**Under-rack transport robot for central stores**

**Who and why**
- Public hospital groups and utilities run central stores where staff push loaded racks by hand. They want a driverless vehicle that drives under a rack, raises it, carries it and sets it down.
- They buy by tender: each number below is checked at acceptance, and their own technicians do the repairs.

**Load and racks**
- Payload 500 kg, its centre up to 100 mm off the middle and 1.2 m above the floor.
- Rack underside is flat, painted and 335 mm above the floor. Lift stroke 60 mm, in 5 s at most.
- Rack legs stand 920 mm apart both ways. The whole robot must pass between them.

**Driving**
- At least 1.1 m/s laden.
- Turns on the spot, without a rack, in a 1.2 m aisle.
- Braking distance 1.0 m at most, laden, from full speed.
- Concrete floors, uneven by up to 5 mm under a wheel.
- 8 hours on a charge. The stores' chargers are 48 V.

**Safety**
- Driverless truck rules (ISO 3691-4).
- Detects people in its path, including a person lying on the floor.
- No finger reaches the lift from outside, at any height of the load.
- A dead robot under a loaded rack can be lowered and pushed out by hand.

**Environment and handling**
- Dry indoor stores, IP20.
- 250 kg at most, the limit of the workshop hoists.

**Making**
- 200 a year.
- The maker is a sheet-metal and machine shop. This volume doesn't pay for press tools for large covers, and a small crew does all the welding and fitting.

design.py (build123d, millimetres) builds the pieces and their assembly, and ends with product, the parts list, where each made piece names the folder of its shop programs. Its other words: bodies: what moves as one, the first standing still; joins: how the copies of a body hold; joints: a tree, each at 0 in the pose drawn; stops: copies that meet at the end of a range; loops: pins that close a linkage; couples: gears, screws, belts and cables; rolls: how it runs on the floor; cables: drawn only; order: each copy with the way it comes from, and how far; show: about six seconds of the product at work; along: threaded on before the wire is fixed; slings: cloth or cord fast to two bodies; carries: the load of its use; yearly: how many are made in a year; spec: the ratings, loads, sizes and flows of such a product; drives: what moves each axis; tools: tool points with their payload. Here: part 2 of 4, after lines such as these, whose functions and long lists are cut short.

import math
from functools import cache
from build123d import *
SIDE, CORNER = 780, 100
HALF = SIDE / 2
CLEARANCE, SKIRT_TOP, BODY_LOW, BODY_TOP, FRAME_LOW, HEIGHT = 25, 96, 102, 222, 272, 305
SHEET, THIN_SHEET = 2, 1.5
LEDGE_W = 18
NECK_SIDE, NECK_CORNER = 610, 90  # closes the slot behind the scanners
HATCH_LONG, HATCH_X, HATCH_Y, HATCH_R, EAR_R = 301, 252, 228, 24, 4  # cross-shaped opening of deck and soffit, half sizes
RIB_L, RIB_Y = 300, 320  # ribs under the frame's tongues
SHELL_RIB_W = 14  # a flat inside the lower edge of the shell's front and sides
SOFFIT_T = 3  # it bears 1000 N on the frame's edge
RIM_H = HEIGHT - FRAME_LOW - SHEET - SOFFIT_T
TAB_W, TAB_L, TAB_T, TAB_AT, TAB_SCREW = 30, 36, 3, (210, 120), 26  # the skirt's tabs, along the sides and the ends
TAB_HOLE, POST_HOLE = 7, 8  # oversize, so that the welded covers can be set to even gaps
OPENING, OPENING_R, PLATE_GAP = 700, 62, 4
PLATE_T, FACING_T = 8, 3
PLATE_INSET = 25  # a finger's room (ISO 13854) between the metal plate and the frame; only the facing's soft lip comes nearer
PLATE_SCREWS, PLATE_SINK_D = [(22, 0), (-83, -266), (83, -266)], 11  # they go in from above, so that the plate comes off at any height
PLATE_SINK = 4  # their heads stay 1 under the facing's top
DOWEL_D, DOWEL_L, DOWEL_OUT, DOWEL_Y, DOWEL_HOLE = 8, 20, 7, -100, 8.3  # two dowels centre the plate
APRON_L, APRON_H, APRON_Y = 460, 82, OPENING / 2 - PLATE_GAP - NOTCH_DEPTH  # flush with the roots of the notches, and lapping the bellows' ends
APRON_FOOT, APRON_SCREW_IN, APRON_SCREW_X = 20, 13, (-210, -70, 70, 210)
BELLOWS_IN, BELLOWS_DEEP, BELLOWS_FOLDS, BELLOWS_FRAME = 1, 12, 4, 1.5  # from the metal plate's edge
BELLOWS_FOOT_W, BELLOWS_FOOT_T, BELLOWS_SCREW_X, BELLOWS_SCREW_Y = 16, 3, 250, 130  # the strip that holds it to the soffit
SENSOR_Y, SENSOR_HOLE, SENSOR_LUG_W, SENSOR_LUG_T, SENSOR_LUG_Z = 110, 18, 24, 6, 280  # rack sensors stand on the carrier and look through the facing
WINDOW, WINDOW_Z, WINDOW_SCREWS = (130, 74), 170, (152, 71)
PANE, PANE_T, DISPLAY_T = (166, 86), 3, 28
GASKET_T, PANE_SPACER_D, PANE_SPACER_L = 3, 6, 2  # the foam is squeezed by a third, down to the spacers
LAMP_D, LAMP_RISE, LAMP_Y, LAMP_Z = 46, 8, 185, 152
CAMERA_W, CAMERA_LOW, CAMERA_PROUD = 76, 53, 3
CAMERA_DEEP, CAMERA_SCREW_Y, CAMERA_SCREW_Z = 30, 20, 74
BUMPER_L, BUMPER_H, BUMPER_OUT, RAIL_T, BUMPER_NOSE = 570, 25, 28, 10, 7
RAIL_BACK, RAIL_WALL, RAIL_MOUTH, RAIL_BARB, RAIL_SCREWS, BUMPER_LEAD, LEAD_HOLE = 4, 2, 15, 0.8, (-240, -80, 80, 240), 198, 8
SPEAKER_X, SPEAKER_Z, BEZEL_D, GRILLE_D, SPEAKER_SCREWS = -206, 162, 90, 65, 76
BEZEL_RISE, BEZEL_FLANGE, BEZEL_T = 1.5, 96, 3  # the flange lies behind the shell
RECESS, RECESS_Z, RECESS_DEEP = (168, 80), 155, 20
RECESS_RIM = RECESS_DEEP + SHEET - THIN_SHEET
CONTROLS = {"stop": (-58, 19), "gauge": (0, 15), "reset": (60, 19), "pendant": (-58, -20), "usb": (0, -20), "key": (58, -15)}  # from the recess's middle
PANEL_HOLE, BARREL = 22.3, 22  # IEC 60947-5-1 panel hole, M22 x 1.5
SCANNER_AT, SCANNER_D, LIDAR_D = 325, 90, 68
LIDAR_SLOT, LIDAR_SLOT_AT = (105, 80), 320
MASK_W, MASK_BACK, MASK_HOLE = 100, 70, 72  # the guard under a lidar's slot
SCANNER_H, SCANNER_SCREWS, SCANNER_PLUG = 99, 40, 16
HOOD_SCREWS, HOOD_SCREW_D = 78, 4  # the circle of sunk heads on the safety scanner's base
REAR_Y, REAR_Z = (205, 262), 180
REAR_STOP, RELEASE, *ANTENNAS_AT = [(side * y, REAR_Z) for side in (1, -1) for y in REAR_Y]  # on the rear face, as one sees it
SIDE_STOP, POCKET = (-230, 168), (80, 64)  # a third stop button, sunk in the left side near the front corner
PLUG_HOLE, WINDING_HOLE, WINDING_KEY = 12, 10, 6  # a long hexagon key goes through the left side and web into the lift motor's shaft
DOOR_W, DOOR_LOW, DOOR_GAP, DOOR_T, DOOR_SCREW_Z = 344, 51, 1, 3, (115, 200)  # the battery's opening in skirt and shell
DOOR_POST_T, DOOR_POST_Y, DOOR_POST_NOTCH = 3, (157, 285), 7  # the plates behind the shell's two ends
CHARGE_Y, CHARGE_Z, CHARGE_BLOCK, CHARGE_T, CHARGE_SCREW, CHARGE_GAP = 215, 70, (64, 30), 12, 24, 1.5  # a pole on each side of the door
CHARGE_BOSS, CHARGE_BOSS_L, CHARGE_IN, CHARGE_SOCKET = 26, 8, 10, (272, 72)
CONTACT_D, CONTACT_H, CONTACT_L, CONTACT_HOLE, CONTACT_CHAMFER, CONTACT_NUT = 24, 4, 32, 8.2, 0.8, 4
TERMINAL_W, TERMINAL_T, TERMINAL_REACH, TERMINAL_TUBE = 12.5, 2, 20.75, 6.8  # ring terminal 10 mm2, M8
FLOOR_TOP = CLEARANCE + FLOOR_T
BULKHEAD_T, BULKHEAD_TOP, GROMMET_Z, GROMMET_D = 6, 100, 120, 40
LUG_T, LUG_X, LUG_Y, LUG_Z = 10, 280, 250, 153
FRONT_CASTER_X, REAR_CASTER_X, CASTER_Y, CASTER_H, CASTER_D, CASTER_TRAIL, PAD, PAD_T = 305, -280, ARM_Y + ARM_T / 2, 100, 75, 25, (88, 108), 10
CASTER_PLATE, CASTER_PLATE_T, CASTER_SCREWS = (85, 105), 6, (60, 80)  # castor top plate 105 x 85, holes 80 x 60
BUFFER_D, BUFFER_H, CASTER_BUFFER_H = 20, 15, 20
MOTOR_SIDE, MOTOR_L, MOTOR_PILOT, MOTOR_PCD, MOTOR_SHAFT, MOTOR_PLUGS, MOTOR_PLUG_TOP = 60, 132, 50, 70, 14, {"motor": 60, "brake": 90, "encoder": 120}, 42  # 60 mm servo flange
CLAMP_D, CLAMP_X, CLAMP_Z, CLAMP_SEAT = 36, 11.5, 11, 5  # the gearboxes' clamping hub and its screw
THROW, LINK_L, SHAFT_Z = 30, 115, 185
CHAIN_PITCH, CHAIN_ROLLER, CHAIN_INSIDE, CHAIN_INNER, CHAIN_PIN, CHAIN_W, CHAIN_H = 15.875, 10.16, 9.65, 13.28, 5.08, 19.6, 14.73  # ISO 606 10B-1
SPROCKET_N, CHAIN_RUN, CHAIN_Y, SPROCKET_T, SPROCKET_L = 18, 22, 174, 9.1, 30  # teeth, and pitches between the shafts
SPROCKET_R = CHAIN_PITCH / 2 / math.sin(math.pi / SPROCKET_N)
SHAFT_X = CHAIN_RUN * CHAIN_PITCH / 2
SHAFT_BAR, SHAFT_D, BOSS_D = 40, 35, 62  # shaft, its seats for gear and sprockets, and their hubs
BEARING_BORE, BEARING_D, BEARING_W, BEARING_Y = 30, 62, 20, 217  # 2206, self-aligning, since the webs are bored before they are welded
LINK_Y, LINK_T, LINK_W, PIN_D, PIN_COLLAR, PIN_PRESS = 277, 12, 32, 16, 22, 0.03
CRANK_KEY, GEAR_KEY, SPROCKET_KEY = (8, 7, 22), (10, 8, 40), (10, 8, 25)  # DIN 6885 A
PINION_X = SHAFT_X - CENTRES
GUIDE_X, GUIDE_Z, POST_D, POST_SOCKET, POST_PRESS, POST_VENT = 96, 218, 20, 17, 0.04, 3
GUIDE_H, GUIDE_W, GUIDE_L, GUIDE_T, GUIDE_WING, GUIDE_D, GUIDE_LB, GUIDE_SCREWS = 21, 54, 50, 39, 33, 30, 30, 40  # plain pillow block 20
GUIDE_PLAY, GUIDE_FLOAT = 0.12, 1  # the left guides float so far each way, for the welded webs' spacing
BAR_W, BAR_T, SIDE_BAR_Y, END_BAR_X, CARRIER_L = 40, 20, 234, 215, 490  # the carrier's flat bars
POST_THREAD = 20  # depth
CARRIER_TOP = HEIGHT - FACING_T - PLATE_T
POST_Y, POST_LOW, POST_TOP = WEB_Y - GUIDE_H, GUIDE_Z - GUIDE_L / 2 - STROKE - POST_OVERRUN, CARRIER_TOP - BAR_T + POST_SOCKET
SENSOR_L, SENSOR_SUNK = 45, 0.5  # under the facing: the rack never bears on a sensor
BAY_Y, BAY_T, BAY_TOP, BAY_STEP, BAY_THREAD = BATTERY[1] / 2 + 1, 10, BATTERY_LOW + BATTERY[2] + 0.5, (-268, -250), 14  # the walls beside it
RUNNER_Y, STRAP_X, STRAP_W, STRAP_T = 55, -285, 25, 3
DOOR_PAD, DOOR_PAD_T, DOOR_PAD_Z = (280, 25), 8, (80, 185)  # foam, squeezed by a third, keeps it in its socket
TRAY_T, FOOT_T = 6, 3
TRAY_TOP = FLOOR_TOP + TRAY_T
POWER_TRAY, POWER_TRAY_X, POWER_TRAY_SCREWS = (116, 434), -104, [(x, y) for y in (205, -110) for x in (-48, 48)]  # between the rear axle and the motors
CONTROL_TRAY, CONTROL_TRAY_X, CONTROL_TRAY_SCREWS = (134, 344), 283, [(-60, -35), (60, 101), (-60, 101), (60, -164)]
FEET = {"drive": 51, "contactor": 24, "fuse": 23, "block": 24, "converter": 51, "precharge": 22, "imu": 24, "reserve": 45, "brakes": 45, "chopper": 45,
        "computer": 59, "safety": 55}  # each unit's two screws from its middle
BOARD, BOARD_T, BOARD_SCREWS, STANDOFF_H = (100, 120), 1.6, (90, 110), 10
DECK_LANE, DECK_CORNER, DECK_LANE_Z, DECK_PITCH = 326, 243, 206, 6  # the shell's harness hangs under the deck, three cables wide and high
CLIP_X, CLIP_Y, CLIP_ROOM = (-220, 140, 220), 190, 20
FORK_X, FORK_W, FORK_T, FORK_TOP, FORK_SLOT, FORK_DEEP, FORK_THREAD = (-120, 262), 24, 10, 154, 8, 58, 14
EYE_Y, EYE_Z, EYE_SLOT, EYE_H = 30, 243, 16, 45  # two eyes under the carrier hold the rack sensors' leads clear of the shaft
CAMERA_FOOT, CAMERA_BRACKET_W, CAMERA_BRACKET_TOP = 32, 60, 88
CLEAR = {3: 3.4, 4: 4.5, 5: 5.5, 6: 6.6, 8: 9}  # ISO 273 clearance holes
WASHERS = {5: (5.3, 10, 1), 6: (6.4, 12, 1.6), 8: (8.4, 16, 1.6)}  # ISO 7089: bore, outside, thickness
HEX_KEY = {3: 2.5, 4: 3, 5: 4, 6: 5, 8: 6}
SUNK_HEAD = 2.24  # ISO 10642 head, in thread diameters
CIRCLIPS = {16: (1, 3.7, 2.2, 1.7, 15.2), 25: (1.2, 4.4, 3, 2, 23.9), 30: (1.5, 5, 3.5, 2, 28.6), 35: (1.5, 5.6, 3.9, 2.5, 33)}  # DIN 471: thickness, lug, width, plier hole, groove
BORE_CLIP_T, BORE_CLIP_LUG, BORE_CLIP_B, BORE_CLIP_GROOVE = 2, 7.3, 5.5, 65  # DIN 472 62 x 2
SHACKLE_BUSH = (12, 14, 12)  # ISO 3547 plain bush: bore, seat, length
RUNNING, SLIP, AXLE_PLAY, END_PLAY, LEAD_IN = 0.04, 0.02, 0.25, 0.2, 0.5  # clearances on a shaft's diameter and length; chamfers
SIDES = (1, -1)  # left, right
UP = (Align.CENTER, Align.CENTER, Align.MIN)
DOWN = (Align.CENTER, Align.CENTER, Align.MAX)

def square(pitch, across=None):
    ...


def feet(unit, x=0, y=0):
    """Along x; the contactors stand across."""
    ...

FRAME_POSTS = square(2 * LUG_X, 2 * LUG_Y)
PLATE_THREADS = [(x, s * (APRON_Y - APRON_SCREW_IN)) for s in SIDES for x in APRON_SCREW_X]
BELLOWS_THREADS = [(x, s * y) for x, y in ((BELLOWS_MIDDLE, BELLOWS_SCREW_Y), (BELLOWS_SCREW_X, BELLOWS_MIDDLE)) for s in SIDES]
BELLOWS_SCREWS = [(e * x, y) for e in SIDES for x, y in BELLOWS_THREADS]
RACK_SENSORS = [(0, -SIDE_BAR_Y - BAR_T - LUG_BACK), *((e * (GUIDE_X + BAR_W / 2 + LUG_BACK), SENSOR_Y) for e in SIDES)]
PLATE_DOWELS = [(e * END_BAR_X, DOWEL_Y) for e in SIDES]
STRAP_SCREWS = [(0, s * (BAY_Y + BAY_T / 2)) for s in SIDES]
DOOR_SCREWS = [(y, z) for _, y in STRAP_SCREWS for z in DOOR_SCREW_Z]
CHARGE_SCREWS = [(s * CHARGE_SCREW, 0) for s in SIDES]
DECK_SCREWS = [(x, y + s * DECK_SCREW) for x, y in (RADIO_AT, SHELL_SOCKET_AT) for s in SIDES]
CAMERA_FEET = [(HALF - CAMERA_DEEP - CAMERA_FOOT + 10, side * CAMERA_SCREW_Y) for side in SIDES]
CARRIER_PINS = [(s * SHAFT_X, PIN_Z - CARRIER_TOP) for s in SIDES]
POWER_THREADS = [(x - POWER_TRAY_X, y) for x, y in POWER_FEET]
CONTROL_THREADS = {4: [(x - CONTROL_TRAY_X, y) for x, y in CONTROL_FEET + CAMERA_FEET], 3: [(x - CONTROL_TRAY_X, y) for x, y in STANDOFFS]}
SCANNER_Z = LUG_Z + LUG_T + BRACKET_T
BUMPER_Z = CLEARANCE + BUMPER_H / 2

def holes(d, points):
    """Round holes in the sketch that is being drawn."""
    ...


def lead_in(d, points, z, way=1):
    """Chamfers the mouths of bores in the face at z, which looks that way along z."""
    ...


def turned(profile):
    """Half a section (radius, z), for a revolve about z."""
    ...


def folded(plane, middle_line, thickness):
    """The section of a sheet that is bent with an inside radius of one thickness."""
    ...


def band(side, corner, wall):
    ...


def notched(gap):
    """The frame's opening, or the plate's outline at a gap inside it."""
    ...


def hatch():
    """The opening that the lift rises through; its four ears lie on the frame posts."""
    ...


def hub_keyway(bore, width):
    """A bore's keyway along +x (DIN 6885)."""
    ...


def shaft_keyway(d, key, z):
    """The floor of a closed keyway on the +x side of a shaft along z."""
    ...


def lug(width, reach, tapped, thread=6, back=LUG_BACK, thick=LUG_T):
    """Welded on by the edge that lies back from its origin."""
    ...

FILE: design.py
def make_guide_post():
    length = POST_TOP - POST_LOW
    with BuildPart() as post:
        Cylinder(POST_D / 2, length, align=UP)
        chamfer(post.edges().filter_by(GeomType.CIRCLE), 1)
        with Locations(Location((0, 0, 0), (180, 0, 0))):
            Hole(4, POST_THREAD)  # M8
            Hole(3.4, POST_THREAD + 4)
    return post.part


def make_side_bar():
    """Drawn as seen from the side; the origin lies in the middle of its top edge."""
    with BuildPart() as bar:
        with BuildSketch():
            Rectangle(CARRIER_L, BAR_W, align=(Align.CENTER, Align.MAX))
            holes(PIN_D, CARRIER_PINS)
        extrude(amount=BAR_T)
        for face in ((BAR_T, 1), (0, -1)):
            lead_in(PIN_D, CARRIER_PINS, *face)
    return bar.part


def make_end_bar():
    with BuildPart() as bar:
        Box(2 * SIDE_BAR_Y, BAR_W, BAR_T, align=UP)
        with Locations((EYE_Y, 0, BAR_T)):
            CounterSinkHole(CLEAR[5] / 2, SUNK_HEAD * 5 / 2, BAR_T, 90)
        with Locations((DOWEL_Y, 0, BAR_T)):
            Hole(DOWEL_D / 2)
        lead_in(DOWEL_D, [(DOWEL_Y, 0)], BAR_T)
    return bar.part


def make_post_bar():
    """The guide posts are pressed to the floors of its sockets."""
    posts = [(s * POST_Y, 0) for s in SIDES]
    with BuildPart() as bar:
        Box(2 * SIDE_BAR_Y, BAR_W, BAR_T, align=UP)
        with Locations(*posts):
            Cylinder((POST_D - POST_PRESS) / 2, POST_SOCKET, align=UP, mode=Mode.SUBTRACT)
            Hole(POST_VENT / 2)
        with Locations((EYE_Y, 0, BAR_T)):
            CounterSinkHole(CLEAR[5] / 2, SUNK_HEAD * 5 / 2, BAR_T, 90)
        lead_in(POST_D - POST_PRESS, posts, 0, -1)
    return bar.part


def make_centre_bar():
    """Between the post bars; it takes the plate's middle screw."""
    with BuildPart() as bar:
        Box(2 * GUIDE_X - BAR_W, BAR_W, BAR_T, align=UP)
        with Locations(PLATE_SCREWS[0]):
            Hole(3)  # M6
    return bar.part


def make_sensor_lug():
    """On a bar of the carrier; tapped M12 x 1."""
    return lug(SENSOR_LUG_W, SENSOR_LUG_W / 2, [(0, 0)], 12, thick=SENSOR_LUG_T)


def make_jacking_plate():
    with BuildPart() as plate:
        with BuildSketch():
            add(notched(PLATE_INSET))
            Rectangle(APRON_L, 2 * APRON_Y)
            holes(SENSOR_HOLE, RACK_SENSORS)
            holes(DOWEL_HOLE, PLATE_DOWELS[:1])
            with Locations(PLATE_DOWELS[1]):
                SlotOverall(DOWEL_HOLE + 4, DOWEL_HOLE, mode=Mode.SUBTRACT)
            holes(5, PLATE_THREADS)
        extrude(amount=PLATE_T)
        with Locations(*[(x, y, PLATE_T) for x, y in PLATE_SCREWS]):
            CounterBoreHole(CLEAR[6] / 2, PLATE_SINK_D / 2, PLATE_SINK)
    return plate.part


def make_apron():
    """An angle under the plate; the origin lies on the plate's edge. It stays inside the soffit through the whole stroke, and with the bellows it closes the gap all round."""
    t = SHEET
    with BuildPart() as apron:
        extrude(folded(Plane.YZ, [(-APRON_FOOT, -t / 2), (-t / 2, -t / 2), (-t / 2, -APRON_H)], t), APRON_L / 2, both=True)
        with Locations(*[(x, -APRON_SCREW_IN) for x in APRON_SCREW_X]):
            Hole(CLEAR[5] / 2, t)
    return apron.part


def make_bellows_foot():
    """Screwed on the soffit from below; the bellows is bonded to it, and comes out with the plate when those screws are undone."""
    with BuildPart() as foot:
        with BuildSketch():
            add(notched(PLATE_INSET))
            add(notched(PLATE_INSET + BELLOWS_FOOT_W), mode=Mode.SUBTRACT)
            Rectangle(2 * HATCH_X, 2 * HATCH_LONG, mode=Mode.SUBTRACT)
            split(bisect_by=Plane.YZ)
            holes(4, BELLOWS_THREADS)
        extrude(amount=BELLOWS_FOOT_T)
    return foot.part


def make_plate_facing():
    with BuildPart() as facing:
        with BuildSketch():
            add(notched(PLATE_GAP))
            holes(PLATE_SINK_D, PLATE_SCREWS)
        extrude(amount=FACING_T)
    return facing.part


# ---- Covers: rolled bands and flat rings, TIG welded and ground flush
def wall(turn, z=0):
    """The outside of a cover as one sees it: 0 is the control side, 90 the front, 270 the rear."""
    return Plane(Rot(0, 0, turn) * Pos(0, -HALF, z) * Rot(90, 0, 0))


def skirt_openings():
    """The openings of each wall, drawn at their height above the floor."""
    with BuildSketch() as bumper:
        with Locations(*[(u, BUMPER_Z) for u in RAIL_SCREWS]):
            Circle(CLEAR[4] / 2)
        with Locations((-BUMPER_LEAD, BUMPER_Z)):
            Circle(LEAD_HOLE / 2)
    with BuildSketch() as front:
        add(bumper.sketch)
        with Locations((0, CAMERA_LOW)):
            Rectangle(CAMERA_W + 1, SKIRT_TOP - CAMERA_LOW, align=(Align.CENTER, Align.MIN))
    with BuildSketch() as rear:
        add(bumper.sketch)
        with Locations((0, DOOR_LOW)):
            Rectangle(DOOR_W, SKIRT_TOP - DOOR_LOW, align=(Align.CENTER, Align.MIN))
        with Locations((CHARGE_Y, CHARGE_Z), (-CHARGE_Y, CHARGE_Z)):
            RectangleRounded(*(side + 2 * CHARGE_GAP for side in CHARGE_BLOCK), 3)
        with Locations(CHARGE_SOCKET):
            Circle(PANEL_HOLE / 2)
    return {90: front.sketch, 270: rear.sketch}


def shell_openings():
    with BuildSketch() as side:
        with Locations((0, RECESS_Z)):
            Rectangle(*RECESS)
        with Locations((SPEAKER_X, SPEAKER_Z)):
            Circle(BEZEL_D / 2 + 0.3)
            with Locations(*square(SPEAKER_SCREWS)):
                Circle(CLEAR[3] / 2)
    with BuildSketch() as front:
        with Locations((0, WINDOW_Z)):
            Rectangle(*WINDOW)
            with Locations(*square(*WINDOW_SCREWS)):
                Circle(CLEAR[3] / 2)
        with Locations((-LAMP_Y, LAMP_Z), (LAMP_Y, LAMP_Z)):
            Circle(PANEL_HOLE / 2)
    with BuildSketch() as rear:
        with Locations(REAR_STOP, RELEASE, *ANTENNAS_AT):
            Circle(PANEL_HOLE / 2)
    with BuildSketch() as left:
        with Locations(SIDE_STOP):
            Rectangle(*POCKET)
        with Locations((-PINION_X, SHAFT_Z)):
            Circle(PLUG_HOLE / 2)
    return {0: side.sketch, 90: front.sketch, 180: left.sketch, 270: rear.sketch}


def doorway():
    """Opens a ring at the rear."""
    with Locations((-HALF, 0)):
        Box(2 * CORNER, DOOR_W, HEIGHT, align=UP, mode=Mode.SUBTRACT)


def make_skirt():
    with BuildPart() as skirt:
        extrude(band(SIDE, CORNER, SHEET), SKIRT_TOP - SHEET - CLEARANCE)
        for turn, openings in skirt_openings().items():
            extrude(wall(turn, -CLEARANCE) * openings, -SHEET, mode=Mode.SUBTRACT)
    return skirt.part


def make_skirt_ledge():
    with BuildPart() as ledge:
        extrude(band(SIDE, CORNER, LEDGE_W), SHEET)
        doorway()
    return ledge.part


def make_skirt_tab():
    with BuildPart() as tab:
        with BuildSketch() as outline:
            with Locations((TAB_SCREW - SHEET, 0)):
                Rectangle(TAB_L, TAB_W, align=(Align.MAX, Align.CENTER))
            fillet(outline.vertices().group_by(Axis.X)[0], 8)
            holes(TAB_HOLE, [(0, 0)])
        extrude(amount=TAB_T)
    return tab.part


def make_shell():
    with BuildPart() as shell:
        extrude(band(SIDE, CORNER, THIN_SHEET), BODY_TOP - SHEET - BODY_LOW)
        doorway()
        for turn, openings in shell_openings().items():
            extrude(wall(turn, -BODY_LOW) * openings, -THIN_SHEET, mode=Mode.SUBTRACT)
    return shell.part


def make_door_post():
    """Drawn in the robot's y and z. It is welded behind an end of the shell, backs the buttons there, and the door's screws clamp it to the bay's wall."""
    inner, outer = DOOR_POST_Y
    with BuildPart() as post:
        with BuildSketch():
            with Locations((inner, BODY_LOW)):
                Rectangle(outer - inner, BODY_TOP - SHEET - BODY_LOW, align=(Align.MIN, Align.MIN))
            holes(PANEL_HOLE, [(y, REAR_Z) for y in REAR_Y])
            for z in DOOR_SCREW_Z:
                SlotCenterPoint((inner, z), (STRAP_SCREWS[0][1] + 1, z), DOOR_POST_NOTCH, mode=Mode.SUBTRACT)
        extrude(amount=DOOR_POST_T)
    return post.part


def make_shell_rib():
    with BuildPart() as rib:
        with BuildSketch() as outline:
            Rectangle(SIDE - 2 * CORNER, SHELL_RIB_W, align=(Align.CENTER, Align.MIN))
            fillet(outline.vertices().group_by(Axis.Y)[-1], 10)
        extrude(amount=SHEET)
    return rib.part


def make_battery_door():
    """Drawn at its height above the floor."""
    with BuildPart() as door:
        with BuildSketch():
            with Locations((0, DOOR_LOW + DOOR_GAP)):
                RectangleRounded(DOOR_W - 2 * DOOR_GAP, BODY_TOP - SHEET - DOOR_LOW - 2 * DOOR_GAP, 3, align=(Align.CENTER, Align.MIN))
            holes(CLEAR[5], DOOR_SCREWS)
        extrude(amount=DOOR_T)
    return door.part


def make_deck():
    """The slot's floor, with round holes for the safety scanners and diagonal ones for the lidars."""
    with BuildPart() as deck:
        with BuildSketch():
            RectangleRounded(SIDE, SIDE, CORNER)
            add(hatch(), mode=Mode.SUBTRACT)
            holes(POST_HOLE, FRAME_POSTS)
            holes(CLEAR[4], DECK_SCREWS)
            holes(SCANNER_D + 2, [(s * SCANNER_AT, -s * SCANNER_AT) for s in SIDES])
            with Locations(*[(s * LIDAR_SLOT_AT, s * LIDAR_SLOT_AT) for s in SIDES]):
                SlotOverall(*LIDAR_SLOT, rotation=45, mode=Mode.SUBTRACT)
        extrude(amount=SHEET)
    return deck.part


def make_lidar_mask():
    """Drawn about the lidar's axis, +x toward the corner. It keeps fingers out of the deck's slot and backs the rim there."""
    with BuildPart() as mask:
        with BuildSketch():
            with Locations((-MASK_BACK, 0)):
                SlotOverall(2 * CORNER, MASK_W, align=(Align.MIN, Align.CENTER))
            with Locations(((HALF - CORNER - SCANNER_AT) * math.sqrt(2), 0)):  # the inside of the shell's corner
                Circle(CORNER - THIN_SHEET, mode=Mode.INTERSECT)
            holes(MASK_HOLE, [(0, 0)])
        extrude(amount=SHEET)
    return mask.part


def make_neck():
    with BuildPart() as neck:
        extrude(band(NECK_SIDE, NECK_CORNER, THIN_SHEET), FRAME_LOW - BODY_TOP)
    return neck.part


def pan(size, seats):
    """It lies behind an opening of the shell; z = 0 is its floor's inside."""
    t, (w, h), rim = THIN_SHEET, size, RECESS_RIM
    with BuildPart() as box:
        for plane, across, along in ((Plane.XZ, w, h), (Plane.YZ, h, w)):
            u = (across + t) / 2
            extrude(folded(plane, [(-u, rim), (-u, -t / 2), (u, -t / 2), (u, rim)], t), along / 2 - t, both=True)
        with Locations(*seats):
            Hole(PANEL_HOLE / 2, t)
    return box.part


def make_recess_box():
    return pan(RECESS, CONTROLS.values())


def make_stop_pocket():
    return pan(POCKET, [(0, 0)])


def make_control_panel():
    with BuildPart() as panel:
        with BuildSketch():
            RectangleRounded(RECESS[0] - 2 * THIN_SHEET, RECESS[1] - 2 * THIN_SHEET, 1)
            holes(PANEL_HOLE, CONTROLS.values())
        extrude(amount=SHEET)
    return panel.part


def make_window_pane():
    with BuildPart() as pane:
        with BuildSketch():
            RectangleRounded(*PANE, 4)
            holes(CLEAR[3], square(*WINDOW_SCREWS))
        extrude(amount=PANE_T)
    return pane.part


def make_window_gasket():
    with BuildPart() as gasket:
        with BuildSketch():
            RectangleRounded(*PANE, 4)
            Rectangle(WINDOW[0] + 2, WINDOW[1] + 2, mode=Mode.SUBTRACT)
            holes(PANE_SPACER_D + 0.4, square(*WINDOW_SCREWS))
        extrude(amount=GASKET_T)
    return gasket.part


def make_speaker_bezel():
    """z = 0 is the back of its flange; the ring stands out through the shell."""
    with BuildPart() as bezel:
        with BuildSketch():
            RectangleRounded(BEZEL_FLANGE, BEZEL_FLANGE, 8)
            holes(CLEAR[3], square(SPEAKER_SCREWS))
        extrude(amount=BEZEL_T)
        Cylinder(BEZEL_D / 2, BEZEL_T + THIN_SHEET + BEZEL_RISE, align=UP)
        Hole(GRILLE_D / 2)
        fillet(bezel.faces().sort_by(Axis.Z)[-1].edges(), 1)
    return bezel.part


def make_frame_top():
    with BuildPart() as top:
        with BuildSketch():
            RectangleRounded(SIDE, SIDE, CORNER)
            add(notched(0), mode=Mode.SUBTRACT)
        extrude(amount=SHEET)
    return top.part


def make_frame_rim():
    with BuildPart() as rim:
        extrude(band(SIDE, CORNER, SHEET), RIM_H)
    return rim.part


def make_frame_soffit():
    with BuildPart() as soffit:
        with BuildSketch():
            RectangleRounded(SIDE, SIDE, CORNER)
            add(hatch(), mode=Mode.SUBTRACT)
            holes(POST_HOLE, FRAME_POSTS)
            holes(CLEAR[4], BELLOWS_SCREWS)
        extrude(amount=SOFFIT_T)
    return soffit.part


def make_frame_rib():
    with BuildPart() as rib:
        Box(RIB_L, RIM_H, SHEET, align=(Align.CENTER, Align.MIN, Align.MIN))
    return rib.part


RAIL_HALF = [(BUMPER_H / 2, 0), (BUMPER_H / 2, RAIL_T), (RAIL_MOUTH / 2, RAIL_T), (RAIL_MOUTH / 2, RAIL_T - RAIL_WALL),
             (BUMPER_H / 2 - RAIL_WALL, RAIL_T - RAIL_WALL), (BUMPER_H / 2 - RAIL_WALL, RAIL_BACK)]
RAIL_SECTION = RAIL_HALF + [(-y, z) for y, z in reversed(RAIL_HALF)]


def make_bumper_rail():
    """A C profile that the safety edge's foot snaps into."""
    with BuildPart() as rail:
        with BuildSketch(Plane.YZ):
            Polygon(*RAIL_SECTION, align=None)
        extrude(amount=BUMPER_L / 2, both=True)
        with Locations(*[(u, 0, RAIL_BACK) for u in RAIL_SCREWS]):
            Hole(2, RAIL_BACK)  # M4
        with Locations((-BUMPER_LEAD, 0, RAIL_BACK)):
            Hole(LEAD_HOLE / 2, RAIL_BACK)
    return rail.part


def make_harness_fork():
    """Stands on the floor; the cables of a lane lie in its slot."""
    with BuildPart() as fork:
        with BuildSketch() as outline:
            Rectangle(FORK_W, FORK_TOP - FLOOR_TOP, align=(Align.CENTER, Align.MIN))
            with Locations((0, FORK_TOP - FLOOR_TOP)):
                SlotOverall(2 * FORK_DEEP, FORK_SLOT, rotation=90, mode=Mode.SUBTRACT)
            fillet(outline.vertices().group_by(Axis.Y)[-1], 3)
        extrude(amount=FORK_T)
        with Locations(Location((0, 0, FORK_T / 2), (90, 0, 0))):
            Hole(2.5, FORK_THREAD)  # M5
    return fork.part


def make_cable_eye():
    """Hangs under a cross bar of the carrier; the origin lies on its top."""
    with BuildPart() as eye:
        with BuildSketch() as outline:
            Rectangle(FORK_W, EYE_H, align=(Align.CENTER, Align.MAX))
            fillet(outline.vertices().group_by(Axis.Y)[0], 8)
            with Locations((0, EYE_Z - CARRIER_TOP + BAR_T)):
                SlotOverall(EYE_SLOT, FORK_SLOT, rotation=90, mode=Mode.SUBTRACT)
        extrude(amount=FORK_T)
        with Locations(Location((0, 0, FORK_T / 2), (-90, 0, 0))):
            Hole(2.5, FORK_THREAD)  # M5
    return eye.part


def make_charge_block():
    """z = 0 is its outer face; the boss goes through the charge post."""
    with BuildPart() as block:
        with BuildSketch():
            RectangleRounded(*CHARGE_BLOCK, 3)
            holes(CLEAR[4], CHARGE_SCREWS)
        extrude(amount=CHARGE_T)
        Cylinder(CHARGE_BOSS / 2, CHARGE_T + CHARGE_BOSS_L, align=UP)
        Hole(CONTACT_HOLE / 2)
    return block.part


def make_charge_contact():
    with BuildPart() as contact:
        Cylinder(CONTACT_D / 2, CONTACT_H, align=UP)
        Cylinder(4, CONTACT_L, align=DOWN)  # M8
        chamfer([contact.edges().sort_by(Axis.Z)[k] for k in (0, -1)], CONTACT_CHAMFER)
    return contact.part


# ---- Trays, brackets and the board
def make_power_tray():
    """It spreads the drives' heat into the floor."""
    with BuildPart() as tray:
        with BuildSketch():
            RectangleRounded(*POWER_TRAY, 6)
            holes(CLEAR[5], POWER_TRAY_SCREWS)
            holes(4, POWER_THREADS)
        extrude(amount=TRAY_T)
    return tray.part


def make_control_tray():
    with BuildPart() as tray:
        with BuildSketch():
            RectangleRounded(*CONTROL_TRAY, 6)
            holes(CLEAR[5], CONTROL_TRAY_SCREWS)
            for thread, points in CONTROL_THREADS.items():
                holes(thread, points)
        extrude(amount=TRAY_T)
    return tray.part


def make_camera_bracket():
    """The origin lies on the tray, under the camera's back."""
    t, back = FOOT_T, HALF - CAMERA_DEEP
    with BuildPart() as bracket:
        extrude(folded(Plane.XZ, [(-CAMERA_FOOT, t / 2), (-t / 2, t / 2), (-t / 2, CAMERA_BRACKET_TOP - TRAY_TOP)], t), CAMERA_BRACKET_W / 2, both=True)
        with Locations(*[(x - back, y, t) for x, y in CAMERA_FEET], *[Location((0, s * CAMERA_SCREW_Y, CAMERA_SCREW_Z - TRAY_TOP), (0, 90, 0)) for s in SIDES]):
            Hole(CLEAR[4] / 2, t)
    return bracket.part


def make_battery_strap():
    """Ties the bay's walls, and holds the battery down."""
    with BuildPart() as strap:
        with BuildSketch():
            RectangleRounded(STRAP_W, 2 * (BAY_Y + BAY_T + 4), 3)
            holes(CLEAR[5], STRAP_SCREWS)
        extrude(amount=STRAP_T)
    return strap.part


def make_door_pad():
    with BuildPart() as pad:
        with BuildSketch():
            RectangleRounded(*DOOR_PAD, 2)
        extrude(amount=DOOR_PAD_T)
    return pad.part


def make_interface_board():
    with BuildPart() as board:
        with BuildSketch():
            Rectangle(*BOARD)
            holes(3.2, square(*BOARD_SCREWS))
        extrude(amount=BOARD_T)
    return board.part


# ---- Bought: fasteners and machine elements
def socket(across, top, depth):
    with BuildSketch(Plane.XY.offset(top - depth)) as hexagon:
        RegularPolygon(across / 2, 6, major_radius=False)
    extrude(hexagon.sketch, depth, mode=Mode.SUBTRACT)


@cache
def make_cap_screw(d, length):
    head = {3: 5.5, 4: 7, 5: 8.5, 6: 10, 8: 13}[d]
    with BuildPart() as screw:
        revolve(turned([(0, -length), (0.42 * d, -length), (d / 2, 0.08 * d - length), (d / 2, 0), (head / 2, 0), (head / 2, 0.9 * d), (0.45 * head, d), (0, d)]), Axis.Z)
        socket(HEX_KEY[d], d, 0.55 * d)
    return screw.part


@cache
def make_button_screw(d, length):
    head, high, key = {3: (5.7, 1.65, 2), 4: (7.6, 2.2, 2.5), 5: (9.5, 2.75, 3)}[d]
    with BuildPart() as screw:
        Cylinder(head / 2, high, align=UP)
        fillet(screw.edges().sort_by(Axis.Z)[-1], 0.85 * high)
        Cylinder(d / 2, length, align=DOWN)
        socket(key, high, 0.6 * high)
    return screw.part


@cache
def make_sunk_screw(d, length):
    head = SUNK_HEAD * d / 2
    with BuildPart() as screw:
        revolve(turned([(0, -length), (0.4 * d, -length), (d / 2, 0.1 * d - length), (d / 2, d / 2 - head), (head, 0), (0, 0)]), Axis.Z)
        socket(max(HEX_KEY[d] - 1, 2.5), 0, 0.44 * d)
    return screw.part


@cache
def make_nut(d, across, high):
    with BuildPart() as nut:
        with BuildSketch():
            RegularPolygon(across / 2, 6, major_radius=False)
            Circle(d / 2, mode=Mode.SUBTRACT)
        extrude(amount=high)
    return nut.part


@cache
def make_washer(bore, outside, thick):
    with BuildPart() as washer:
        Cylinder(outside / 2, thick, align=UP)
        Hole(bore / 2)
    return washer.part


def make_dowel():
    with BuildPart() as dowel:
        Cylinder(DOWEL_D / 2, DOWEL_L, align=UP)
        chamfer(dowel.edges().filter_by(GeomType.CIRCLE), 0.8)
    return dowel.part

def make_ring_terminal():
    """The palm lies on z = 0 about the stud; the wire leaves along +x."""
    r, tube, barrel_l = TERMINAL_W / 2, TERMINAL_TUBE / 2, 9
    with BuildPart() as terminal:
        with BuildSketch():
            Circle(r)
            Rectangle(r, 2 * r, align=(Align.MIN, Align.CENTER))
            holes(WASHERS[8][0], [(0, 0)])
        extrude(amount=TERMINAL_T)
        with BuildSketch(Plane.XZ):
            Polygon((r, 0), (TERMINAL_REACH - barrel_l + 1, 0), (TERMINAL_REACH - barrel_l + 1, 2 * tube), (r + 2, TERMINAL_T), (r, TERMINAL_T), align=None)
        extrude(amount=tube + 0.2, both=True)
        with BuildSketch(Plane.YZ.offset(TERMINAL_REACH)):
            with Locations((0, tube)):
                Circle(tube - 0.05)
                Circle(tube - 1, mode=Mode.SUBTRACT)
        extrude(amount=-barrel_l)
    return terminal.part


def make_terminal_boot():
    """A rubber cap that grips a stud's nuts; the terminal leaves along +x."""
    deep = CONTACT_L - CHARGE_T - CHARGE_BOSS_L + 1
    with BuildPart() as boot:
        Cylinder(9.5, deep + 2, align=UP)
        fillet(boot.edges().sort_by(Axis.Z)[-1], 2)
        Cylinder(7.4, deep, align=UP, mode=Mode.SUBTRACT)
        Box(10, TERMINAL_TUBE + 1, deep - 2, align=(Align.MIN, Align.CENTER, Align.MIN), mode=Mode.SUBTRACT)
    return boot.part


@cache
def make_standoff(d, across, high, stud):
    with BuildPart() as standoff:
        with BuildSketch():
            RegularPolygon(across / 2, 6, major_radius=False)
        extrude(amount=high)
        Cylinder(d / 2, stud, align=DOWN)
        with Locations((0, 0, high)):
            Hole(d / 2, 2 * d)
    return standoff.part


@cache
def make_key(width, high, length):
    with BuildPart() as key:
        with BuildSketch():
            SlotOverall(length, width)
        extrude(amount=high)
        chamfer(key.edges().filter_by(Plane.XY), 0.3)
    return key.part


@cache
def make_circlip(d):
    thick, lug_h, width, hole, groove = CIRCLIPS[d]
    inner, gap = groove / 2, 2 * hole
    across = gap / 2 + hole  # from the middle to a plier hole
    with BuildPart() as ring:
        with BuildSketch() as flat:
            with Locations((0, 0.2 * width)):
                Circle(inner + 0.8 * width)  # off centre: the ring thins towards its lugs
            with Locations((-across, -0.6 * inner), (across, -0.6 * inner)):
                Rectangle(2 * hole, inner + lug_h, align=(Align.CENTER, Align.MAX))
            Circle(inner + lug_h, mode=Mode.INTERSECT)
            Circle(inner, mode=Mode.SUBTRACT)
            Rectangle(gap, inner + 2 * lug_h, align=(Align.CENTER, Align.MAX), mode=Mode.SUBTRACT)
            holes(hole, [(s * across, -math.sqrt((inner + lug_h - hole) ** 2 - across**2)) for s in SIDES])
        extrude(amount=thick)
    return ring.part


def make_bore_circlip():
    outer, hole, gap = BORE_CLIP_GROOVE / 2, 2.5, 8.1
    reach, across = outer - BORE_CLIP_LUG + hole, gap / 2 + hole
    turn = math.asin(across / reach)
    with BuildPart() as ring:
        with BuildSketch():
            Circle(outer + BORE_CLIP_B)
            with Locations((0, -0.2 * BORE_CLIP_B)):
                Circle(outer - 0.8 * BORE_CLIP_B, mode=Mode.SUBTRACT)
            with Locations(Rot(0, 0, math.degrees(turn)) * Pos(-gap / 4, -outer)):
                Rectangle(2 * hole + gap / 2, 2 * BORE_CLIP_LUG)
            mirror(about=Plane.YZ)
            Circle(outer, mode=Mode.INTERSECT)
            Rectangle(gap, 2 * outer, align=(Align.CENTER, Align.MAX), mode=Mode.SUBTRACT)
            holes(hole, [(s * across, -reach * math.cos(turn)) for s in SIDES])
        extrude(amount=BORE_CLIP_T)
    return ring.part


@cache
def make_bush(bore, seat, length, flange):
    """The flange's underside is z = 0."""
    t = (seat - bore) / 2
    with BuildPart() as bush:
        revolve(turned([(bore / 2, t - length), (seat / 2 - 0.2, t - length), (seat / 2, t - length + 0.6), (seat / 2, 0), (flange / 2, 0), (flange / 2, t), (bore / 2, t)]), Axis.Z)
        fillet(bush.faces().sort_by(Axis.Z)[-1].inner_wires().edges(), 0.9 * t)
    return bush.part


def make_shackle_bush():
    bore, seat, length = SHACKLE_BUSH
    with BuildPart() as bush:
        Cylinder(seat / 2, length)
        chamfer(bush.edges().filter_by(GeomType.CIRCLE), 0.3)
        Hole(bore / 2)
    return bush.part


def make_hole_plug():
    """The head's seat is z = 0; four barbed fingers spring out behind the sheet."""
    r, head, deep = PLUG_HOLE / 2 - 0.05, 15.5 / 2, 9.5
    with BuildPart() as plug:
        revolve(turned([(0, 1.5), (head, 1.2), (head, 0), (r, 0), (r, -THIN_SHEET), (r + 0.4, -3.8), (r - 0.5, -deep), (r - 1.1, -deep), (r - 1.1, 0), (0, 0)]), Axis.Z)
        with Locations((0, 0, -0.8)):
            with PolarLocations(r, 4):
                Box(r, 1.5, deep, align=DOWN, mode=Mode.SUBTRACT)
    return plug.part


def make_bearing_inner_ring():
    with BuildPart() as ring:
        Cylinder(20.1, BEARING_W, align=UP)
        Hole(BEARING_BORE / 2)
        chamfer(ring.edges().filter_by(GeomType.CIRCLE).group_by(SortBy.RADIUS)[0], LEAD_IN)
    return ring.part


def make_bearing_outer_ring():
    """With balls and seals."""
    with BuildPart() as ring:
        Cylinder(BEARING_D / 2, BEARING_W, align=UP)
        chamfer(ring.edges().filter_by(GeomType.CIRCLE), LEAD_IN)
        Hole(20.15)
        with Locations((0, 0, 0), (0, 0, BEARING_W)):
            Cylinder(26.5, 0.6, mode=Mode.SUBTRACT)
    return ring.part


def guide_block(floats):
    """A pillow block whose short polymer liner swivels in its seat, and may float across it."""
    with BuildPart() as block:
        with BuildSketch(Plane.XZ):
            Polygon((0, 0), (GUIDE_W / 2, 0), (GUIDE_W / 2, GUIDE_WING), (GUIDE_D * 0.45, GUIDE_WING), (GUIDE_D * 0.35, GUIDE_T), (0, GUIDE_T), align=None)
            mirror(about=Plane.YZ)
        extrude(amount=GUIDE_L / 2, both=True)
        with Locations(Location((0, 0, GUIDE_H), (90, 0, 0))):
            Cylinder(GUIDE_D / 2, GUIDE_L, mode=Mode.SUBTRACT)
            Cylinder(GUIDE_D / 2, GUIDE_LB)  # the liner
        with BuildSketch(Plane.XZ):
            with Locations((0, GUIDE_H)):
                SlotCenterToCenter(2 * floats, POST_D + GUIDE_PLAY, rotation=90) if floats else Circle((POST_D + GUIDE_PLAY) / 2)
        extrude(amount=GUIDE_L / 2, both=True, mode=Mode.SUBTRACT)
        with Locations(*square(GUIDE_SCREWS)):
            Cylinder(2.6, GUIDE_T, align=UP, mode=Mode.SUBTRACT)
            Cylinder(3, 12, align=UP, mode=Mode.SUBTRACT)
    return block.part


def make_guide_block():
    return guide_block(0)


def make_floating_guide():
    return guide_block(GUIDE_FLOAT)


def make_bellows():
    """It follows the plate's edge from one apron round to the other. Its upper frame is bonded to the plate, its lower one to a screwed foot."""
    high, edge = CARRIER_TOP - FRAME_LOW - SOFFIT_T - BELLOWS_FOOT_T, PLATE_INSET + BELLOWS_IN
    cloth, step = 2.5, (high - 2 * BELLOWS_FRAME) / (2 * BELLOWS_FOLDS)  # the cloth's width in plan, and half a fold's height
    with BuildPart() as bellows:
        for inward, mode in ((0, Mode.ADD), (cloth, Mode.SUBTRACT)):
            loft([Pos(0, 0, BELLOWS_FRAME + k * step) * notched(edge + inward + k % 2 * BELLOWS_DEEP) for k in range(2 * BELLOWS_FOLDS + 1)], ruled=True, mode=mode)
        with BuildSketch(Plane.XY, Plane.XY.offset(high - BELLOWS_FRAME)):
            add(notched(edge))
            add(notched(edge + BELLOWS_DEEP), mode=Mode.SUBTRACT)
        extrude(amount=BELLOWS_FRAME)
        Box(2 * HATCH_X, 2 * HATCH_LONG, 3 * high, mode=Mode.SUBTRACT)
        split(bisect_by=Plane.YZ)
    return bellows.part


def make_cable_clip():
    """Its pad is z = 0; the cables run through it along x."""
    drop = BODY_TOP - SHEET - DECK_LANE_Z
    with BuildPart() as clip:
        Box(25, 25, 2, align=DOWN)
        with BuildSketch(Plane.YZ):
            with Locations((0, 1 - drop)):
                RectangleRounded(CLIP_ROOM + 3, CLIP_ROOM + 5, 3)
            with Locations((0, -drop)):
                RectangleRounded(CLIP_ROOM, CLIP_ROOM, 2, mode=Mode.SUBTRACT)
        extrude(amount=4, both=True)
    return clip.part


def make_sprocket():
    """The teeth are centred on z = 0; a gap and the keyway point along +x."""
    seat, flank = 0.505 * CHAIN_ROLLER, 0.12 * CHAIN_ROLLER * (SPROCKET_N + 2)
    t, p, half = math.radians(70 - 45 / SPROCKET_N), SPROCKET_R, SPROCKET_T / 2
    outer, taper = p + 3.4, 0.13 * CHAIN_PITCH
    root = outer - CHAIN_PITCH / 2
    end = Vector(p - seat * math.cos(t), seat * math.sin(t))  # where seat and flank meet
    centre = Vector(p - (seat + flank) * math.cos(t), (seat + flank) * math.sin(t))  # of the flank
    far, r = centre.length, outer + 0.3
    turn = math.atan2(centre.Y, centre.X) - math.acos((far**2 + r**2 - flank**2) / (2 * far * r))
    tip = Vector(r * math.cos(turn), r * math.sin(turn))
    on = centre + ((end + tip) / 2 - centre).normalized() * flank
    with BuildPart() as sprocket:
        revolve(turned([(0, -half), (root, -half), (outer, taper - half), (outer, half - taper), (root, half), (BOSS_D / 2, half), (BOSS_D / 2, SPROCKET_L - half), (0, SPROCKET_L - half)]), Axis.Z)
        with BuildSketch(mode=Mode.PRIVATE) as gap:
            with BuildLine():
                ThreePointArc(end, (p - seat, 0), (end.X, -end.Y))
                ThreePointArc((end.X, -end.Y), (on.X, -on.Y), (tip.X, -tip.Y))
                Polyline((tip.X, -tip.Y), (r + 1, -tip.Y), (r + 1, tip.Y), tip)
                ThreePointArc(tip, on, end)
            make_face()
        with BuildSketch():
            with PolarLocations(0, SPROCKET_N):
                add(gap.sketch)
        extrude(amount=half, both=True, mode=Mode.SUBTRACT)
        Hole((SHAFT_D + SLIP) / 2)
        extrude(hub_keyway(SHAFT_D, SPROCKET_KEY[0]), SPROCKET_L, both=True, mode=Mode.SUBTRACT)
    return sprocket.part


def make_chain():
    """A closed loop about the middle between the shafts."""
    run = [Vector(k * CHAIN_PITCH - SHAFT_X, SPROCKET_R) for k in range(CHAIN_RUN)]
    wrap = [Vector(SHAFT_X, 0) + Vector(0, SPROCKET_R).rotate(Axis.Z, -k * 360 / SPROCKET_N) for k in range(SPROCKET_N // 2)]
    pins = [p * s for s in SIDES for p in run + wrap]
    links = [Location((p + q) / 2, (0, 0, math.degrees(math.atan2(q.Y - p.Y, q.X - p.X)))) for p, q in zip(pins, pins[1:] + pins[:1])]
    with BuildPart() as chain:
        for first, z, thick in ((0, CHAIN_INSIDE / 2, (CHAIN_INNER - CHAIN_INSIDE) / 2), (1, CHAIN_INNER / 2 + 0.05, 1.6)):  # inner and outer plates
            with BuildSketch(Plane.XY.offset(z), Plane.XY.offset(-z - thick)):
                with Locations(*links[first::2]):
                    SlotCenterToCenter(CHAIN_PITCH, CHAIN_H)
            extrude(amount=thick)
        with Locations(*pins):
            Cylinder(CHAIN_ROLLER / 2, CHAIN_INSIDE)
            Cylinder(CHAIN_PIN / 2, CHAIN_W)
    return chain.part


def make_buffer(high):
    """Its M6 stud points to -z."""
    with BuildPart() as buffer:
        Cylinder(BUFFER_D / 2, high, align=UP)
        fillet(buffer.edges().sort_by(Axis.Z)[-1], 1)
        Cylinder(3, LUG_T - 1, align=DOWN)
    return buffer.part


def make_grommet():
    r, t = GROMMET_D / 2, BULKHEAD_T
    with BuildPart() as grommet:
        revolve(turned([(r - 4, -2.5), (r + 1.5, -2.5), (r + 1.5, 0), (r, 0), (r, t), (r + 1.5, t), (r + 1.5, t + 2.5), (r - 4, t + 2.5)]), Axis.Z)
    return grommet.part


# ---- Bought: casters, motors and gearboxes
def make_caster_plate():
    """Its top is z = 0; the king pin carries the fork."""
    with BuildPart() as plate:
        with BuildSketch():
            RectangleRounded(*CASTER_PLATE, 8)
            holes(CLEAR[8], square(*CASTER_SCREWS))
        extrude(amount=-CASTER_PLATE_T)
        revolve(turned([(0, -CASTER_PLATE_T), (35, -CASTER_PLATE_T), (35, -15), (8, -15), (8, -18), (12, -18), (12, -21), (0, -21)]), Axis.Z)
    return plate.part


CASTER_AXLE = (-CASTER_TRAIL, 0, CASTER_D / 2 - CASTER_H)


def make_caster_fork():
    x, _, z = CASTER_AXLE
    with BuildPart() as fork:
        revolve(turned([(0, -23), (35, -23), (35, -15.05), (8.05, -15.05), (8.05, -17.95), (12.05, -17.95), (12.05, -21.05), (0, -21.05)]), Axis.Z)
        with BuildSketch(Plane.XZ):
            Polygon((x - 8, -23), (x - 15, z), (x + 13, z - 7), (28, -23), align=None)
            with Locations((x, z)):
                Circle(16)
                Circle(6.03, mode=Mode.SUBTRACT)
        extrude(amount=6.8, both=True)
    return fork.part


def make_caster_wheels():
    """The twin wheels on their axle."""
    with BuildPart() as wheels:
        revolve(turned([(0, 0), (6, 0), (6, 7), (CASTER_D / 2, 7), (CASTER_D / 2, 32), (27, 32), (25, 28), (10, 28), (10, 31), (0, 31)]), Axis.Z)
        fillet([e for e in wheels.edges().filter_by(GeomType.CIRCLE) if e.radius > 30], 3)
        mirror(about=Plane.XY)
    return wheels.part


MOTOR_SCREWS = square(MOTOR_PCD / math.sqrt(2))
CLAMP_SCREW = Location((CLAMP_X, CLAMP_SEAT, CLAMP_Z), (-90, 0, 0))


def rotor_profile(play, wound):
    """Shaft, magnets, brake disc and encoder disc; if it can be wound by hand, the shaft goes on through the cap."""
    r, drum, brake, disc, stub = (v + play for v in (MOTOR_SHAFT / 2, 15, 20, 16, 6))
    tail = [(stub, -120, -1), (stub, -MOTOR_L, -1), (0, -MOTOR_L, -1)] if wound else [(0, -120, -1)]
    return [(0, 30), (r, 30), *((u, z + way * play) for u, z, way in ((r, -16, 1), (drum, -16, 1), (drum, -68, -1), (r, -68, -1), (r, -88, 1), (brake, -88, 1), (brake, -92, -1),
                                                                       (r, -92, -1), (r, -118, 1), (disc, -118, 1), (disc, -120, -1), *tail))]


def make_motor_case(wound=False):
    """The flange is z = 0; the sockets for power, brake and encoder look along +x."""
    with BuildPart() as case:
        with BuildSketch():
            RectangleRounded(MOTOR_SIDE, MOTOR_SIDE, 4)
            holes(CLEAR[5], MOTOR_SCREWS)
        extrude(amount=-8)
        with BuildSketch():
            RegularPolygon(MOTOR_SIDE / 2 - 0.5, 8, major_radius=False, rotation=22.5)
        extrude(amount=24 - MOTOR_L)
        Cylinder(28, MOTOR_L, align=DOWN)  # encoder cap
        Cylinder(MOTOR_PILOT / 2 - 0.01, 3, align=UP)
        with Locations(*[(MOTOR_PLUG_TOP - 9, 0, -z) for z in MOTOR_PLUGS.values()]):
            Box(18, 18, 16)
        revolve(turned(rotor_profile(0.05, wound)), Axis.Z, mode=Mode.SUBTRACT)
    return case.part


def make_motor_rotor(wound=False):
    with BuildPart() as rotor:
        revolve(turned(rotor_profile(0, wound)), Axis.Z)
        if wound:
            socket(WINDING_KEY, 8 - MOTOR_L, 8)
    return rotor.part


def make_gearbox_housing(box):
    """The flange's seat is z = 0, the output points to +z, the motor sits at the far end."""
    back, room = -box["length"], box["body"] / 2 - 8
    with BuildPart() as housing:
        with BuildSketch():
            RectangleRounded(box["flange"], box["flange"], 6)
            holes(box["hole"], square(box["screws"]))
        extrude(amount=-10)
        Cylinder(box["body"] / 2, box["length"] - 18, align=DOWN)
        Cylinder((box["pilot"] - SLIP) / 2, box["pilot_l"], align=UP)
        chamfer(housing.edges().sort_by(Axis.Z)[-1], LEAD_IN)
        with BuildSketch(Plane.XY.offset(back)):
            RectangleRounded(MOTOR_SIDE, MOTOR_SIDE, 4)
        extrude(amount=18)
        with Locations(*[(x, y, back) for x, y in MOTOR_SCREWS]):
            Cylinder(2.5, 12, align=UP, mode=Mode.SUBTRACT)
        collar = box["collar"] / 2 + 0.05
        revolve(turned([(0, back), (MOTOR_PILOT / 2, back), (MOTOR_PILOT / 2, back + 4), (CLAMP_D / 2 + 0.5, back + 4), (CLAMP_D / 2 + 0.5, back + 18),
                        (13.05, back + 18), (13.05, back + 34), (room + 0.05, back + 34),
                        (room + 0.05, -19.95), (collar, -19.95), (collar, box["pilot_l"]), (0, box["pilot_l"])]), Axis.Z, mode=Mode.SUBTRACT)
        with Locations(Pos(0, 0, back) * CLAMP_SCREW):
            Cylinder(4, MOTOR_SIDE, align=UP, mode=Mode.SUBTRACT)  # the way to the clamping screw
    return housing.part


def make_gearbox_output(box):
    """Planet carrier and keyed shaft, tapped M8."""
    back, room, r = 34.05 - box["length"], box["body"] / 2 - 8, (box["shaft"] - SLIP) / 2
    end = box["shoulder"] + box["shaft_l"]
    with BuildPart() as output:
        revolve(turned([(0, back + 14), (6.5, back + 14), (6.5, back), (room, back), (room, -20), (box["collar"] / 2, -20), (box["collar"] / 2, box["shoulder"]),
                        (r, box["shoulder"]), (r, end - LEAD_IN), (r - LEAD_IN, end), (4, end), (4, end - 19), (0, end - 19)]), Axis.Z)
        extrude(shaft_keyway(box["shaft"], box["key"], box["shoulder"] + box["shaft_l"] / 2), 10, mode=Mode.SUBTRACT)
    return output.part


def make_gearbox_input():
    """Clamping hub and sun pinion; z = 0 is the motor's flange."""
    with BuildPart() as hub:
        revolve(turned([(MOTOR_SHAFT / 2, 5), (CLAMP_D / 2, 5), (CLAMP_D / 2, 17), (13, 17), (13, 33.5), (6, 33.5), (6, 47.5), (0, 47.5), (0, 31), (MOTOR_SHAFT / 2, 31)]), Axis.Z)
        Box(CLAMP_D, 1, 28, align=(Align.MIN, Align.CENTER, Align.MIN), mode=Mode.SUBTRACT)  # slit
        with Locations(CLAMP_SCREW):
            Cylinder(3.75, CLAMP_D, align=UP, mode=Mode.SUBTRACT)
            Cylinder(CLEAR[4] / 2, CLAMP_SEAT, align=DOWN, mode=Mode.SUBTRACT)
            Cylinder(2, CLAMP_D, align=DOWN, mode=Mode.SUBTRACT)
    return hub.part


# ---- Bought: sensors, lamps and controls; a panel's front is z = 0
def scanner_base():
    """Four M5 holes and the plug underneath."""
    with Locations(*square(SCANNER_SCREWS)):
        Cylinder(2.5, 10, align=UP, mode=Mode.SUBTRACT)
    Cylinder(SCANNER_PLUG / 2, SCANNER_PLUG, align=DOWN)


def make_safety_scanner():
    deck, r = BODY_TOP - SCANNER_Z, SCANNER_D / 2
    with BuildPart() as scanner:
        revolve(turned([(0, 0), (r, 0), (r, deck + 2), (r - 2, deck + 4.5), (33, deck + 8), (33, deck + 9), (42, deck + 31), (42, SCANNER_H - 2), (40, SCANNER_H), (0, SCANNER_H)]), Axis.Z)
        with Locations((0, 0, deck + 4)):
            with PolarLocations(HOOD_SCREWS / 2, 4):
                Cylinder(HOOD_SCREW_D / 2, 4, align=UP, mode=Mode.SUBTRACT)
        scanner_base()
    return scanner.part


def make_lidar():
    with BuildPart() as lidar:
        Cylinder(LIDAR_D / 2, SCANNER_H, align=UP)
        fillet(lidar.edges().sort_by(Axis.Z)[-1], 3)
        scanner_base()
    return lidar.part


def make_proximity_switch():
    """Its face is z = 0."""
    with BuildPart() as switch:
        Cylinder(6, SENSOR_L, align=DOWN)
        chamfer(switch.edges().filter_by(GeomType.CIRCLE), 0.7)
    return switch.part


def make_camera():
    high = SKIRT_TOP - SHEET - CAMERA_LOW - 1
    with BuildPart() as camera:
        with Locations((0, CAMERA_LOW + 0.5 + high / 2 - CAMERA_SCREW_Z, CAMERA_PROUD)):
            Box(CAMERA_W, high, CAMERA_DEEP + CAMERA_PROUD, align=DOWN)
        chamfer(camera.faces().sort_by(Axis.Z)[-1].edges(), 1.5)  # the rim round its cover glass
        with Locations(*[(s * CAMERA_SCREW_Y, 0, -CAMERA_DEEP) for s in SIDES]):
            Cylinder(2, 8, align=UP, mode=Mode.SUBTRACT)
    return camera.part


def make_display():
    with BuildPart() as display:
        with BuildSketch():
            RectangleRounded(*PANE, 4)
            holes(3, square(*WINDOW_SCREWS))
        extrude(amount=-8)
        Box(WINDOW[0] + 6, WINDOW[1] + 2, DISPLAY_T, align=DOWN)
    return display.part


def make_speaker():
    """Its black grille stands in the bezel's ring."""
    with BuildPart() as speaker:
        with BuildSketch():
            RectangleRounded(BEZEL_FLANGE - 4, BEZEL_FLANGE - 4, 8)
            holes(3, square(SPEAKER_SCREWS))
        extrude(amount=-6)
        revolve(turned([(0, -32), (22, -32), (22, -20), (38, -5), (GRILLE_D / 2 - 0.3, 0), (GRILLE_D / 2 - 0.3, BEZEL_T + THIN_SHEET), (0, BEZEL_T + THIN_SHEET)]), Axis.Z)
    return speaker.part


def barrel(deep):
    """The M22 thread behind a panel, and the body with the terminals."""
    Cylinder(BARREL / 2, 14, align=DOWN)
    Cylinder(BARREL / 2 - 1, deep, align=DOWN)


def make_panel_nut():
    with BuildPart() as nut:
        Cylinder(14.3, 5, align=DOWN)
        Hole(BARREL / 2)
        with PolarLocations(14.6, 12):
            Cylinder(1.2, 5, align=DOWN, mode=Mode.SUBTRACT)  # grips for the ring spanner
    return nut.part


def make_lamp():
    with BuildPart() as lamp:
        with BuildSketch(Plane.XZ):
            with BuildLine():
                TangentArc((0, LAMP_RISE), (LAMP_D / 2, 1), tangent=(1, 0))
                Polyline((LAMP_D / 2, 1), (LAMP_D / 2, 0), (0, 0), (0, LAMP_RISE))
            make_face()
        revolve(axis=Axis.Z)
        barrel(22)
    return lamp.part


def make_antenna():
    with BuildPart() as antenna:
        Cylinder(20, 12, align=UP)
        fillet(antenna.edges().sort_by(Axis.Z)[-1], 6)
        barrel(16)
    return antenna.part


def make_stop_body():
    with BuildPart() as body:
        Cylinder(14.75, 7, align=UP)
        fillet(body.edges().sort_by(Axis.Z)[-1], 1.2)
        barrel(18)
        with Locations((0, 0, 7)):
            Hole(9.15, 12)  # the head's stem slides here
    return body.part


def make_stop_head():
    with BuildPart() as head:
        with Locations((0, 0, 23)):
            Cylinder(15, 10, align=DOWN)
            fillet(head.edges().sort_by(Axis.Z)[-1], 2)
            Cylinder(9, 22, align=DOWN)
    return head.part


def make_contact_block():
    """Two contacts side by side, clipped on a 22 mm operator."""
    with BuildPart() as block:
        with Locations((0, 0, -14)):
            Box(29, 29, 8, align=DOWN)
            with GridLocations(10, 0, 2, 1):
                Box(9.7, 36, 31, align=DOWN)
            Hole(BARREL / 2 - 1, 4)
        with Locations(*[(x, y, -45) for x, y in square(10, 26)]):
            Cylinder(3, 3, align=UP, mode=Mode.SUBTRACT)  # sunk terminal screws
    return block.part


def make_key_switch():
    with BuildPart() as switch:
        Cylinder(13, 18, align=UP)
        chamfer(switch.edges().sort_by(Axis.Z)[-1], 1)
        barrel(34)
        with Locations((0, 0, 18)):
            Box(1.6, 6, 10, mode=Mode.SUBTRACT)  # the key is out
    return switch.part


def make_reset_button():
    with BuildPart() as button:
        Cylinder(12.5, 3, align=UP)
        chamfer(button.edges().sort_by(Axis.Z)[-1], 0.8)
        Cylinder(9.5, 4.5, align=UP)
        barrel(34)
    return button.part


def make_battery_gauge():
    with BuildPart() as gauge:
        Box(55, 30, 2, align=UP)
        barrel(34)
    return gauge.part


def make_panel_socket(usb):
    with BuildPart() as socket_body:
        with BuildSketch():
            RectangleRounded(23, 28, 2)
        extrude(amount=2)
        barrel(34)
        with BuildSketch(Plane.XY.offset(2)):
            Rectangle(12.5, 5) if usb else Circle(5)
        extrude(amount=-9, mode=Mode.SUBTRACT)
    return socket_body.part


def make_safety_edge():
    """A hollow rubber strip with sealed ends and a barbed foot; the switch tube lies in its nose."""
    neck, lip = RAIL_MOUTH / 2 - 0.1, RAIL_T - RAIL_WALL
    with BuildPart() as edge:
        with BuildSketch(Plane.YZ) as section:
            Polygon((0, RAIL_BACK + 0.5), (neck - 1, RAIL_BACK + 0.5), (neck + RAIL_BARB, lip - 0.5), (neck + RAIL_BARB, lip), (neck, lip), (neck, RAIL_T),
                    (BUMPER_H / 2, RAIL_T), (BUMPER_H / 2, BUMPER_OUT), (0, BUMPER_OUT), align=None)
            mirror(about=Plane.YZ)
            fillet(section.vertices().group_by(Axis.Y)[-1], BUMPER_NOSE)
        extrude(amount=BUMPER_L / 2, both=True)
        with BuildSketch(Plane.YZ):
            with Locations((0, (RAIL_T + BUMPER_OUT) / 2)):
                RectangleRounded(BUMPER_H - 7, 11, 4)
        extrude(amount=BUMPER_L / 2 - 5, both=True, mode=Mode.SUBTRACT)
        with Locations((-BUMPER_LEAD, 0)):
            Cylinder(LEAD_HOLE / 2 - 0.5, 12)  # the lead's sleeve goes through rail and skirt
            Cylinder(1.5, RAIL_T + BUMPER_OUT, mode=Mode.SUBTRACT)
    return edge.part


# ---- Bought: the electrical units, each on a foot with two screws and with its plugs on top
def cabinet(unit, length, width, high, plugs, plug=(12, 10)):
    with BuildPart() as case:
        with BuildSketch():
            RectangleRounded(2 * FEET[unit] + 10, width, 3)
            holes(CLEAR[4], feet(unit))
        extrude(amount=FOOT_T)
        with BuildSketch():
            RectangleRounded(length, width, 2)
        extrude(amount=high)
        with Locations(*[(x, y, high) for x, y in plugs]):
            Box(*plug, PLUG_H, align=UP)
    return case.part


PLUG_H = 8


def grid(names, across, pitch):
    """Sockets in rows of so many across, about the middle."""
    rows = math.ceil(len(names) / across)
    return {name: (pitch[0] * (k // across - (rows - 1) / 2), pitch[1] * (k % across - (across - 1) / 2)) for k, name in enumerate(names)}


DRIVE_H, DRIVE_PLUGS = 76, grid(("bus in", "bus out", "supply", "logic", "sto", "speed", "brake", "encoder", "motor"), 2, (18, 18))
CONVERTER_H, CONVERTER_PLUGS = 34, grid(("plus", "minus", "charger", 0, 1, 2, "brakes", "board"), 2, (22, 18))
BLOCK_H, BLOCK_PLUGS = 36, grid(("plus", "minus", "converter", "charge", "socket", "chopper", 1, 0, 2), 3, (12, 12))
FUSE_H, FUSE_PLUGS, CHARGE_FUSE_PLUGS = 20, grid(("in", "out", "converter"), 1, (12, 0)), grid(("socket", "pack", "dock"), 1, (12, 0))
CONTACTOR_H, CONTACTOR_PLUGS = 52, {"a": (0, -9), "b": (0, 9), "coil": (11, 0), "mirror": (-11, 0)}
PRECHARGE_H, PRECHARGE_PLUGS = 24, grid(("a", "b", "coil"), 1, (11, 0))
BRAKES_H, BRAKES_PLUGS = 36, grid((1, 0, "reserve", "supply", "release", "safety"), 2, (24, 24))
CHOPPER_H, RESERVE_H, IMU_H, ONE_PLUG = 36, 54, 18, {"lead": (0, 0)}
COMPUTER_H, COMPUTER_PLUGS = 50, {"imu": (-46, 42), "board": (-46, 14), "display": (28, 14), "radio": (28, -14), "left lidar": (28, 42), "camera": (46, 42), "usb": (46, -20), "right lidar": (28, -42)}
SAFETY_H, SAFETY_PLUGS = 60, grid(("K1", "K2", "mirror 1", "mirror 2", "precharge", "sto 0", "sto 1", "sto 2", "brakes", "speed 0", "speed 1", "speed 2",
                                   "board", "shell", "raised", "lowered", "front scanner", "front bumper", "rear scanner", "rear bumper", "pilot"), 4, (17, 15))


def make_servo_drive():
    with BuildPart() as drive:
        add(cabinet("drive", 92, 42, DRIVE_H, DRIVE_PLUGS.values()))
        with Locations((0, 21, 8)):
            with GridLocations(10, 0, 8, 1):
                Box(6, 6, DRIVE_H, align=UP, mode=Mode.SUBTRACT)  # cooling fins
    return drive.part


def make_contactor():
    with BuildPart() as contactor:
        with BuildSketch():
            SlotOverall(2 * FEET["contactor"] + 14, 36, rotation=90)
            holes(CLEAR[4], feet("contactor"))
        extrude(amount=FOOT_T)
        Cylinder(18, CONTACTOR_H, align=UP)
        with Locations(*[(x, y, CONTACTOR_H) for x, y in CONTACTOR_PLUGS.values()]):
            Cylinder(4, PLUG_H, align=UP)
    return contactor.part


def make_computer():
    with BuildPart() as computer:
        add(cabinet("computer", 108, 110, COMPUTER_H, COMPUTER_PLUGS.values(), (14, 14)))
        with Locations((-8, 0, COMPUTER_H)):
            with GridLocations(7, 0, 8, 1):
                Box(4, 110, 10, align=DOWN, mode=Mode.SUBTRACT)  # cooling fins
    return computer.part
